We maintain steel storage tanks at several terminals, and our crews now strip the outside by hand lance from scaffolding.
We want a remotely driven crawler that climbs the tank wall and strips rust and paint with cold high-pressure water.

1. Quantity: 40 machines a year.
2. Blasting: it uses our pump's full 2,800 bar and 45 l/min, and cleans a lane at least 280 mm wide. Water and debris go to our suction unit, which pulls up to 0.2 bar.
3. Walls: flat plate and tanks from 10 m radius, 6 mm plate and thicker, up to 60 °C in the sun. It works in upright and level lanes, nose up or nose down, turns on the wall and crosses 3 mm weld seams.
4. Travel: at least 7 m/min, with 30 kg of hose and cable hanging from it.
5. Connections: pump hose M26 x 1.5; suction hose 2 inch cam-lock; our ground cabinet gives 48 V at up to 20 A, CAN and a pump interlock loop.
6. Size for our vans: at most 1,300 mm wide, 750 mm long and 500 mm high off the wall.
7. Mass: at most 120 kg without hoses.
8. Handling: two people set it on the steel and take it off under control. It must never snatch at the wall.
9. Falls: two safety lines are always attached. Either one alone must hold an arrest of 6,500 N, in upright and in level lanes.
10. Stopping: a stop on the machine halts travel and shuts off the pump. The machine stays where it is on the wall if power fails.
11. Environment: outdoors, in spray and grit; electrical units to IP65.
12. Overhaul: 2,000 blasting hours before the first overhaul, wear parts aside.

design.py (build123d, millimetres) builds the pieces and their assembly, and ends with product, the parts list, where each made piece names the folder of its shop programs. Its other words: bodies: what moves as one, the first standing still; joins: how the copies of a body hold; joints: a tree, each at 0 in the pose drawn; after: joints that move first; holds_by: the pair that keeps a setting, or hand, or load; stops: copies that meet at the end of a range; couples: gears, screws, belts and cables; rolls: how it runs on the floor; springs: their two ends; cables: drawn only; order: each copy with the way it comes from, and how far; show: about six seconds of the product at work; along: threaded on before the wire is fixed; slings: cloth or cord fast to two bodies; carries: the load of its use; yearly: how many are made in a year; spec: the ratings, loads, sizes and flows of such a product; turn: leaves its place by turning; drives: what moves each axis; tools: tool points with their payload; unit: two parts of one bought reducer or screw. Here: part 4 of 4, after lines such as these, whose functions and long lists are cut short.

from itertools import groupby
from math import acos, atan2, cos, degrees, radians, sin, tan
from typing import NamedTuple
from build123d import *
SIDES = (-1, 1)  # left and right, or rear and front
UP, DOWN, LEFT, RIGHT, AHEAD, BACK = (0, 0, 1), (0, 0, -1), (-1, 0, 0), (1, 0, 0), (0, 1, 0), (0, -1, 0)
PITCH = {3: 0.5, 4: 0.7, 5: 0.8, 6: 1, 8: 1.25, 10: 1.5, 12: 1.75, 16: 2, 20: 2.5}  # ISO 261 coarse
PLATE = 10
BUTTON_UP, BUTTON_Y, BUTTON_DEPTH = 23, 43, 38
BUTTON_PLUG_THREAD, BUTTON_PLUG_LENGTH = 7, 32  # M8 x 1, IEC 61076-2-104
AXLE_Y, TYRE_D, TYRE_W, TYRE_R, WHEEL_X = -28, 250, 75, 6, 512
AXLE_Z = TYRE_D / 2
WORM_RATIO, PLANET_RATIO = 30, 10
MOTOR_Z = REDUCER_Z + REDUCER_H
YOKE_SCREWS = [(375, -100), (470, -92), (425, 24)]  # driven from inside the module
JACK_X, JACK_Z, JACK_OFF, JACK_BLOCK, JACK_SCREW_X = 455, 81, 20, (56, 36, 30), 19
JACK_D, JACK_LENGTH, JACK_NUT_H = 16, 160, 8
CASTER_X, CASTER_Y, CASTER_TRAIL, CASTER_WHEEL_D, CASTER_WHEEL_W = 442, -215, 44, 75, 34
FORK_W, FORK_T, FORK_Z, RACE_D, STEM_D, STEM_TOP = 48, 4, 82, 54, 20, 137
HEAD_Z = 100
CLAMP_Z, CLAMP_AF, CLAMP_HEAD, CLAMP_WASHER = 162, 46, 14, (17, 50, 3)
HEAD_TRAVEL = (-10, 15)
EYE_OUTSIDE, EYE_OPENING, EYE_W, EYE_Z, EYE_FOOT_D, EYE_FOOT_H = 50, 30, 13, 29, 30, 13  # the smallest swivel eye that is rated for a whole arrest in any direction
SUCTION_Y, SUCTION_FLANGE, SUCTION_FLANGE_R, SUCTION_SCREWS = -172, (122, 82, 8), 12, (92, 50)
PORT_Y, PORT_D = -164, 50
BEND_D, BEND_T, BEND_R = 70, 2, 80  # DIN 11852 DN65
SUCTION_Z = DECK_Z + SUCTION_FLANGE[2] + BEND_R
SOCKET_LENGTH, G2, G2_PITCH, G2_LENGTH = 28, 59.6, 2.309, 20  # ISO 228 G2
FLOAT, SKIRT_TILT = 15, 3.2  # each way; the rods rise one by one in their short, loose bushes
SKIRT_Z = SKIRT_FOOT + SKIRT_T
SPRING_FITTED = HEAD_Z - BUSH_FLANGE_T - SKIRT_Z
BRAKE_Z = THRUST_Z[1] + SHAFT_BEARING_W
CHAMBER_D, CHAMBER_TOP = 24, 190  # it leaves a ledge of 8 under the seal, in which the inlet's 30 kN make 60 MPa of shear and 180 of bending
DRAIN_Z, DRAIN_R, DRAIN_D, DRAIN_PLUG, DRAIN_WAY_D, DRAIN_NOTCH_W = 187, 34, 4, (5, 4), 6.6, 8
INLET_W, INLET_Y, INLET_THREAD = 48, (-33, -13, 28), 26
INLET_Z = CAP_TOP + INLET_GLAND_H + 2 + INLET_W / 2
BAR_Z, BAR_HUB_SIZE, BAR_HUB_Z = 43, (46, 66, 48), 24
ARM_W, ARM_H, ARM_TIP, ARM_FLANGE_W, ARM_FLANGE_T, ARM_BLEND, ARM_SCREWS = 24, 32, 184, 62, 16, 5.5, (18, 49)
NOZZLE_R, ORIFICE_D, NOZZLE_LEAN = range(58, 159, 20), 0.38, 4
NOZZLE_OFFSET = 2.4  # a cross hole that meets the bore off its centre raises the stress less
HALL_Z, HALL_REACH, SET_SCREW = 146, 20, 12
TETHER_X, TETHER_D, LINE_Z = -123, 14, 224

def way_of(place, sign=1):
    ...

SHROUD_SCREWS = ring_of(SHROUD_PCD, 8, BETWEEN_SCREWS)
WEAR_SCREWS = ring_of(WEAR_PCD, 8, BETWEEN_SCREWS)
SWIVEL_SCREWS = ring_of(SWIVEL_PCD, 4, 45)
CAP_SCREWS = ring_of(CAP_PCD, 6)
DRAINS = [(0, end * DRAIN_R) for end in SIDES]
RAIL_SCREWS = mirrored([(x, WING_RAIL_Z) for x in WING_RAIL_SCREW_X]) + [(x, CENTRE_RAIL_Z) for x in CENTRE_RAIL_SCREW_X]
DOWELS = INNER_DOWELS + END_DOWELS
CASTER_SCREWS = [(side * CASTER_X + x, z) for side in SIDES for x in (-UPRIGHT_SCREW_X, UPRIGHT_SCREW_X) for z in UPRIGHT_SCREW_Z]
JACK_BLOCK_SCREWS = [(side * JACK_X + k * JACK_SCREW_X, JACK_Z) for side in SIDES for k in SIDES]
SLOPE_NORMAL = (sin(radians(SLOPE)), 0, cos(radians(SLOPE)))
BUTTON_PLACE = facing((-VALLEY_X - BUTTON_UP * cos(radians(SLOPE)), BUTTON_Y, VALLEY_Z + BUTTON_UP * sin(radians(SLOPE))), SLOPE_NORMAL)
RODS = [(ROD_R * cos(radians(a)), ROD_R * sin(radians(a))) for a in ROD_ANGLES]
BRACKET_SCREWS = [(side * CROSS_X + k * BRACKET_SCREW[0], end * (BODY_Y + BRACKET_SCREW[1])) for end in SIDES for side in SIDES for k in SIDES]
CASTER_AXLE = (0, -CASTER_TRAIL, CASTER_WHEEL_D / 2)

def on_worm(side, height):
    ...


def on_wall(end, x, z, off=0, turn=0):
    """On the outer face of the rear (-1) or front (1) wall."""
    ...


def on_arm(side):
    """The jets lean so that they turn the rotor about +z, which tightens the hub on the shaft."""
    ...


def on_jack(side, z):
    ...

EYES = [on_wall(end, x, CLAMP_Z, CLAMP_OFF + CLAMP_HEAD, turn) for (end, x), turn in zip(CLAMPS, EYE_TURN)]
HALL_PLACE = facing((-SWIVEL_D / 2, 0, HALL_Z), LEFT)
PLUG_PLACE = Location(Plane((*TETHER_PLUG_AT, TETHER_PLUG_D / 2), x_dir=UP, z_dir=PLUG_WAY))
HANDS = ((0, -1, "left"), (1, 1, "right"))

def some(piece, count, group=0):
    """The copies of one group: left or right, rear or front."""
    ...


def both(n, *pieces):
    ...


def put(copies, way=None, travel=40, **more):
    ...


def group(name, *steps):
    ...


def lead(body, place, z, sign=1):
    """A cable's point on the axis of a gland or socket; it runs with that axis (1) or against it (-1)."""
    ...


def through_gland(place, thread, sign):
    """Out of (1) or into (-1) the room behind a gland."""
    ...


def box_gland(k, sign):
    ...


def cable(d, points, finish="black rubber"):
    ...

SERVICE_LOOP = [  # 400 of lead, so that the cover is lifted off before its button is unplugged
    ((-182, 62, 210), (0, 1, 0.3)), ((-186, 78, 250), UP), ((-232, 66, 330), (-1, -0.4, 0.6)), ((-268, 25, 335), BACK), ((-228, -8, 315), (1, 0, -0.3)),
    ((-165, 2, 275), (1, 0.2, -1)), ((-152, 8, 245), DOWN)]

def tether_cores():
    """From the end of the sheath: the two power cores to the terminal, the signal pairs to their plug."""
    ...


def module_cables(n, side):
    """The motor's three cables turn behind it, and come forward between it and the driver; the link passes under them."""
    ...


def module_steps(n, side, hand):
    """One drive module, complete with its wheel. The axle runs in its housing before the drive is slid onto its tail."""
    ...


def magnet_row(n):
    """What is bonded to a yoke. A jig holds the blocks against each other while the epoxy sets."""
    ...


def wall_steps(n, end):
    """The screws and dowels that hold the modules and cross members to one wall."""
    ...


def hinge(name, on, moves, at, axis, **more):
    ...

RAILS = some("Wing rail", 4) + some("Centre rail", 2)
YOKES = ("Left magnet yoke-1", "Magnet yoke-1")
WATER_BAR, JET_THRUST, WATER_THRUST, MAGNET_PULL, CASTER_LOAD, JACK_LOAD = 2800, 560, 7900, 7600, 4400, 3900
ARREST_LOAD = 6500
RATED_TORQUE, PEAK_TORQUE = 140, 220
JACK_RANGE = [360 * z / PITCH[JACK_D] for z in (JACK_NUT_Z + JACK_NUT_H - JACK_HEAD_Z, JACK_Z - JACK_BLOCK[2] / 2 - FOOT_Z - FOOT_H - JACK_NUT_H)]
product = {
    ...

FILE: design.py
    # Screws without a lock nut are set in thread locker, which isn't listed
    "joins": [
        *[[*both(n, "Caster tab", "Caster upright"), "weld"] for n in range(2)],  # 8 mm TIG fillets, above and below the tab
        ["Shroud-1", "Shroud flange-1", "weld"], ["Suction bend-1", "Suction flange-1", "weld"], ["Suction bend-1", "Suction socket-1", "weld"],  # TIG
        ["Skirt collar-1", "Skirt ring-1", "weld"],  # TIG, outside all round
        *[[*both(n, "Tyre", "Wheel rim"), "overmould"] for n in range(2)],
        *[[rail, "Cover-1", "glue"] for rail in RAILS],  # bonded while screwed between the walls; they lift out with the cover
        *[[f"Axle bearing inner ring-{k + 1}", f"Axle-{k // 2 + 1}", "press"] for k in range(4)],
        *[[*both(n, "Axle seal", "Seal cover"), "press"] for n in range(2)],
        *[[block, yoke, "glue"] for n, yoke in enumerate(YOKES) for block in magnet_row(n)],
        *[[*both(n, "Anchor bush", "Torque arm"), "press"] for n in range(2)], *[[pin, "Spray hub-1", "press"] for pin in some("Arm pin", 2)],
        *[[f"Dowel-{k + 1}", f"{('Inner plate', 'End plate')[k // 4 % 2]}-{k // 2 % 2 + 1}", "press"] for k in range(2 * len(DOWELS))],
        *[[bush, "Head plate-1", "press"] for bush in some("Guide bush", len(RODS))],
        *[[ring, "Swivel shaft-1", "press"] for ring in [*some("Thrust bearing inner ring", 2), "Guide bearing inner ring-1"]], ["Brake magnet-1", "Swivel shaft-1", "glue"],
        ["Swivel lip seal-1", "Swivel housing-1", "press"], ["Swivel lip seal-2", "Swivel cap-1", "press"], ["Band clamp-1", "Bellows-1", "clamp"], ["Cuff clamp-1", "Bellows-1", "clamp"],
    ],
    "joints": [
        *[hinge(f"{hand} wheel", "frame", f"{hand} wheel", (side * WHEEL_X, AXLE_Y, AXLE_Z), LEFT) for _, side, hand in HANDS],
        *[hinge(f"{hand} worm", "frame", f"{hand} worm", on_worm(side, 0).position, UP) for _, side, hand in HANDS],
        *[hinge(f"{hand} motor", "frame", f"{hand} motor rotor", on_worm(side, MOTOR_Z).position, UP) for _, side, hand in HANDS],
        *[hinge(f"{hand} caster swivel", "frame", f"{hand} caster fork", (side * CASTER_X, CASTER_Y, FORK_Z), UP) for _, side, hand in HANDS],
        *[hinge(f"{hand} caster wheel", f"{hand} caster fork", f"{hand} caster wheel", Vector(side * CASTER_X, CASTER_Y) + Vector(CASTER_AXLE), LEFT) for _, side, hand in HANDS],
        *[{"name": f"{hand} jack", "type": "screw", "on": "frame", "moves": f"{hand} jack", "at": on_jack(side, JACK_Z).position, "axis": UP, "pitch": PITCH[JACK_D], "range": JACK_RANGE} for _, side, hand in HANDS],
        *[hinge(f"eye {n + 1} swivel", "frame", f"eye {n + 1}", place.position, way_of(place)) for n, place in enumerate(EYES)],
        {"name": "head height", "type": "slide", "on": "frame", "moves": "head", "at": (0, 0, CLAMP_Z), "axis": UP, "range": HEAD_TRAVEL, "holds_by": ["Clamp washer-1", "Head bracket-1"],
         "after": {"skirt float.slide": -HEAD_TRAVEL[0]}},
        # The skirt tilts as far sideways too
        {"name": "skirt float", "type": "turn-slide", "on": "head", "moves": "skirt", "at": (0, 0, HEAD_Z + PLATE / 4), "axis": UP, "about": RIGHT,
         "range": {"slide": [-FLOAT, FLOAT], "turn": [-SKIRT_TILT, SKIRT_TILT]}, "after": {"head height": FLOAT}},
        # 45 l/min at 2800 bar push with 560 N; leaning 4 degrees, the jets give 4.2 N m.
        # Near 2000 rpm the water's spin takes 2 N m of it, air and spray 0.7, bearings and lip seals 0.4, and the eddy-current brake 1.1.
        # The water pushes the 6 mm stem down with 7900 N; the pair of thrust bearings lasts 2500 hours under it.
        hinge("jet rotor", "head", "jet rotor", (0, 0, BRAKE_Z), UP, holds_by="load"),
    ],
    "stops": [
        *[{"joint": "head height", "at": z, "between": ["Head bracket-1", "Clamp bolt-1"]} for z in HEAD_TRAVEL],
        *[{"joint": f"skirt float.{move}", "at": side * end, "between": pair} for move, end in (("slide", FLOAT), ("turn", SKIRT_TILT))
          for side, pair in zip(SIDES, (["Stop washer-1", "Head plate-1"], ["Guide rod-1", "Guide bush-1"]))],
        *[{"joint": f"{hand} jack", "at": end, "between": both(n, *pair)} for n, _, hand in HANDS for end, pair in zip(JACK_RANGE, (("Jack screw", "Jack nut"), ("Foot nut", "Jack block")))],
    ],
    "couples": [
        *[{"follows": f"{hand} worm", "drive": f"{hand} wheel", "ratio": WORM_RATIO, "between": both(n, "Worm", "Worm wheel"), "unit": True} for n, _, hand in HANDS],
        *[{"follows": f"{hand} motor", "drive": f"{hand} worm", "ratio": PLANET_RATIO, "between": both(n, "Sun shaft", "Planet carrier"), "unit": True} for n, _, hand in HANDS],
    ],
    # 3000 rpm through 300:1 is 10 rpm and 7.9 m/min. Climbing with hoses, skirt drag and rolling loss takes 105 N m a side, and 190 while the casters mount a 3 mm seam.
    # The motor gives 235 N m here at its rated torque; the driver's current limit holds it to what the worm gearbox bears.
    "drives": [{"joint": f"{hand} wheel", "by": both(n, "Motor case", "Motor rotor"), "rated": RATED_TORQUE, "peak": PEAK_TORQUE, "speed": 60, "brake": True} for n, _, hand in HANDS],
    "tools": [
        {"on": "Spray hub-1", "at": (0, 0, BAR_HUB_Z), "payload_kg": 0},
        {"on": "Suction socket-1", "at": (0, SUCTION_Y - BEND_R, SUCTION_Z), "payload_kg": 30},  # the hoses and cable, which also hang on the inlet and the rear eyes
    ],
    # Nose down on flat 6 mm steel at 60 C, the magnets hold the casters on with 340 N m against 275 of weight, hoses and vacuum; on a tank of such plate with 390, on cold 12 mm with 470 to 600.
    # Backing down nose up on that least plate without vacuum, the tyres keep 4280 N for a load of 1310 N. On a thick shell each caster bears up to 3000 N, and 4400 N as the jacks lift the tyres off.
    "rolls": {"along": AHEAD, "wheels": [[f"{hand} {joint}", f"{piece}-{n + 1}"] for joint, piece in (("wheel", "Tyre"), ("caster wheel", "Caster wheel")) for n, _, hand in HANDS]},
    # Off the steel it hangs nose up from a hoist, by a sling on the front eyes, and two guide it by its handles. Its safety lines are kept taut on two eyes: the front pair in upright lanes, and the upper pair in level lanes.
    # Each ring turns toward its line, and either eye alone is rated for the whole arrest.
    "carries": [{"on": some("Handle", 2), "newtons": 1000, "way": UP}, {"on": some("Eye ring", 2, 1), "newtons": ARREST_LOAD, "way": AHEAD}],
    "springs": [{"copy": f"Skirt spring-{k + 1}", "from": ["skirt", (x, y, SKIRT_Z)], "to": ["head", (x, y, SKIRT_Z + SPRING_FITTED)]} for k, (x, y) in enumerate(RODS)],
    "slings": [["Bellows-1", "head", "skirt"]],  # a rolling rubber fold, which never comes taut: the rods' nuts stop the skirt
    # Rails. 48 V, 12 A at the rated torque and 18 A for the moment of a seam: from the ground cabinet by the tether (2 x 4 mm2, CAN pair, pump interlock pair) to the board's 20 A fuse.
    #   48 V, 2 x 6 A and 2 x 9 A at a seam: from the fuse by the two link cables (2 x 1.5 mm2, CAN pair, two safe-torque-off cores) to the servo drivers.
    #   24 V, 2 x 20 mA: from the board's second converter, through one relay each, to the two safe-torque-off inputs of both drivers.
    #   24 V, 0.5 A: from each driver to its brake, lamp and wall sensor. 5 V, 0.2 A: from the board's converter to its controller and the rotor sensor.
    # Each motor (orange), brake (black) and encoder (green) has a cable to its driver; so have the lamp (an output) and the wall sensor (an input).
    # One contact of the stop button feeds the coils of all three relays: both drivers cut their motors and brake coils, and the spring brakes close. No contact breaks the drives' current.
    # Its other contact lies in the pump's loop, in series with the third relay. The controller reads each relay back, and won't start if one has stuck.
    # The CAN bus is terminated in the ground cabinet and on the board; the drivers hang on short stubs, unterminated.
    # The rotor sensor goes to a board input. Each sheath ends inside the box; but for the tether's, the cores go on to the board's plugs undrawn
    "cables": [
        cable(TETHER_D, [*box_gland(0, 1), *through_gland(on_wall(-1, TETHER_X, LINE_Z), 20, 1), ["frame", (-125, -400, 150), (0, -2, -1)], ["frame", (-143, -615, 42), (-0.14, -1, -0.3)],
                         lead("frame", PLUG_PLACE, 0), lead("frame", PLUG_PLACE, 8)], "grey plastic"),
        *tether_cores(),
        cable(4, [lead("head", HALL_PLACE, HALL_REACH), ["frame", (-118, -10, 190), (-0.3, -0.2, 1)], *box_gland(1, -1)]),
        cable(4, [lead("frame", BUTTON_PLACE, -BUTTON_DEPTH - BUTTON_PLUG_LENGTH, -1), *[["frame", *point] for point in SERVICE_LOOP], *box_gland(2, -1)]),
        *[each for n, side, _ in HANDS for each in module_cables(n, side)],
    ],
    "order": [
        *[step for hand in HANDS for step in module_steps(*hand)],
        group("junction box", put("Junction box-1"), put(some("Board spacer", 4), UP, 60), put("Control board-1", UP, 60), put(some("Board screw", 4), UP, 60),
              put(["Tether gland-2", *some("Signal gland", 2)], RIGHT), put(some("Link gland", 2, 1), AHEAD), put("Box gasket-1", UP), put("Box lid-1", UP), put(some("Lid screw", 6), UP)),
        group("rear wall", put("Rear wall-1"), put("@junction box", AHEAD), put([*some("Box screw", 2), *some("Signal lamp", 2), "Tether gland-1"], BACK, 60),
              put("@left caster bracket", BACK), put("@right caster bracket", BACK), put(some("Caster bracket screw", len(CASTER_SCREWS)), BACK),
              put(some("Caster bracket nut", len(CASTER_SCREWS)) + some("Panel nut", 2), AHEAD)),
        group("swivel shaft", put("Swivel shaft-1"), *[put(both(n, "Thrust bearing inner ring", "Thrust bearing outer ring"), DOWN, 90) for n in (1, 0)], put("Brake magnet-1", UP, 80),
              put("Brake sleeve-1", UP, 80), put(both(0, "Guide bearing inner ring", "Guide bearing outer ring"), UP, 60), put("Seal stem-1", UP)),
        group("swivel cap", put("Swivel cap-1"), put("Swivel lip seal-2", DOWN), put("Drain plug-1", BACK), put("Drain plug-2", AHEAD)),
        group("swivel", put("Swivel housing-1"), put("@swivel shaft", UP, 140), put("Swivel lip seal-1", DOWN, 70), put(some("Drain O-ring", 2), UP),
              put("@swivel cap", UP), put(some("Cap screw", len(CAP_SCREWS)), UP, 80), put("Pressure seal-1", UP, 60), put(both(0, "Inlet elbow", "Inlet gland"), UP), put("Rotor sensor-1", LEFT), put("Sleeve screw-1", RIGHT, 50)),
        group("spray bar", put("Spray hub-1"), *[step for n, side, hand in HANDS for out in [(side, 0, 0)] for step in (
            put([f"Arm pin-{n + 1}", f"Lens ring-{n + 2}"], out), put(f"@{hand} arm", out), put(some("Arm screw", 4, n), out))], put("Lens ring-1", UP)),
        group("shroud", put("Shroud flange-1"), put("Shroud-1", DOWN)),
        group("suction elbow", put("Suction flange-1"), put("Suction bend-1", UP), put("Suction socket-1", BACK), put("Cam-lock-1", BACK)),
        group("skirt", put("Skirt ring-1"), put("Skirt collar-1", UP), put("Bellows-1", UP), put("Cuff clamp-1", UP, 50), put("Band clamp-1", UP),
              put(some("Guide rod", len(RODS)), UP), put(some("Rod foot nut", len(RODS)), DOWN),
              put("Brush ring-1", DOWN), put("Wear ring-1", DOWN), put(some("Wear ring screw", len(WEAR_SCREWS)), DOWN), put(some("Skirt spring", len(RODS)), UP, 130)),
        group("head", put("Head plate-1"), put(some("Guide bush", len(RODS)), DOWN), put("@swivel", UP, 80), put(some("Swivel screw", len(SWIVEL_SCREWS)), UP, 130),
              put("@spray bar", DOWN, 60), put("@shroud", DOWN, 100), put(some("Shroud screw", len(SHROUD_SCREWS)), DOWN),  # no shroud is in the spanner's way yet
              put("@suction elbow", UP), put([*some("Suction screw", 4), "Vacuum valve-1"], UP), put(some("Head bracket", 4), UP), put(some("Head bracket screw", len(BRACKET_SCREWS)), UP),
              put("@skirt", DOWN, 130), put(some("Stop washer", len(RODS)), UP), put(some("Stop nut", len(RODS)), UP)),
        group("cover", put("Cover-1"), put(RAILS, DOWN), put("Stop button-1", SLOPE_NORMAL, 60), put("Panel nut-3", way_of(BUTTON_PLACE, -1), 60), put("Button plug-1", way_of(BUTTON_PLACE, -1))),
        group("tether plug", put(["Tether plug-1", "Tether plug nut-1"])),
        put("Front wall-1"), put(some("Breather", 2), AHEAD), put(some("Cable clip", 2), BACK), put(some("Clip screw", 2), BACK),
        put(some("Jack block", 2), AHEAD), put(some("Jack block screw", len(JACK_BLOCK_SCREWS)), BACK),
        put("@left module", BACK, 60), put("@right module", BACK, 60), put(some("Cross member", 2), BACK), *wall_steps(1, 1),
        put("@left jack screw", UP, 90), put("@right jack screw", UP, 90), put(some("Foot nut", 2), DOWN), put(some("Jack foot", 2), DOWN),
        put("@rear wall", BACK, 220), *wall_steps(0, -1),
        put("@head", DOWN, 260), *[put(some(piece, 2, n), (0, end, 0), 60) for piece in ("Clamp washer", "Clamp bolt") for n, end in enumerate(SIDES)],
        *[put(both(n, "Eye bolt", "Eye ring"), way_of(place), 60) for n, place in enumerate(EYES)],
        put("@left magnet", DOWN), put("@right magnet", DOWN), *[put(some(piece, 2 * len(YOKE_SCREWS)), UP, 30) for piece in ("Yoke washer", "Yoke screw")],

        put("@cover", UP, 220), *[put(some("Rail screw", len(RAIL_SCREWS), n), (0, end, 0)) for n, end in enumerate(SIDES)], put(some("Cover screw", 4), UP), put("@tether plug", UP),
    ],
    "show": [
        {"move": {"jet rotor": 720}, "seconds": 1, "steady": True},
        {"move": {"roll": 200, "jet rotor": 2160}, "seconds": 2, "steady": True},
        {"move": {"roll": 250, "jet rotor": 2520, "skirt float.slide": 4, "skirt float.turn": 0.9}, "seconds": 0.5, "steady": True},  # over a seam
        {"move": {"roll": 320, "jet rotor": 3060, "skirt float.slide": FLOAT, "skirt float.turn": 0}, "seconds": 0.7, "steady": True},
        {"move": {"roll": 390, "jet rotor": 3600, "skirt float.slide": 0}, "seconds": 0.7, "steady": True},
        {"move": {"roll": 260, "jet rotor": 4680, "left caster swivel": 180, "right caster swivel": -180}, "seconds": 1.5},
    ],
    "spec": {
        "grams": 90000,
        "volts": 48, "watts": 580,
        "ip": 65,  # of the junction box and of each electric unit; walls and cover only keep off grit and spray
        "mates": [["Suction socket-1", "G2"], ["Inlet elbow-1", "M26x1.5"]],
        "flows": [
            {"of": "water", "bar": WATER_BAR, "in": (0, INLET_Y[0] + 10, INLET_Z), "out": (on_arm(1) * Pos(-ARM_H / 2 - 2, NOZZLE_OFFSET, NOZZLE_R[-1])).position},
            {"of": "air", "bar": 0, "in": (0, PORT_Y, HEAD_Z + 1), "out": (0, SUCTION_Y - BEND_R - SOCKET_LENGTH - 66, SUCTION_Z), "bore": 40},
            {"of": "water", "bar": 0, "in": (0, CHAMBER_D / 2 + 2, DRAIN_Z), "out": (*DRAINS[1], HEAD_Z + 1)},  # the seal's weep
        ],
        "loads": [
            *[{"in": copy, "bar": WATER_BAR} for copy in both(0, "Swivel shaft", "Spray hub", "Spray arm")],
            {"on": "Swivel cap-1", "newtons": WATER_THRUST, "way": UP},  # the water stays inside the elbow and the seal's case
            {"on": "Magnet yoke-1", "newtons": MAGNET_PULL, "way": DOWN},
            {"on": "Caster tab-1", "newtons": CASTER_LOAD, "way": UP},
            {"on": "Jack block-1", "newtons": JACK_LOAD, "way": UP},
            {"joint": "left wheel", "newton_metres": PEAK_TORQUE},
            {"on": "Spray hub-1", "newtons": JET_THRUST, "way": UP},
            {"on": "Swivel shaft-1", "newtons": WATER_THRUST, "way": DOWN},
            {"on": "Eye ring-2", "newtons": ARREST_LOAD, "way": RIGHT, "at": (EYES[1] * Pos(EYE_OPENING / 2, 0, EYE_Z)).position},  # one line alone, in a level lane
        ],
    },
}
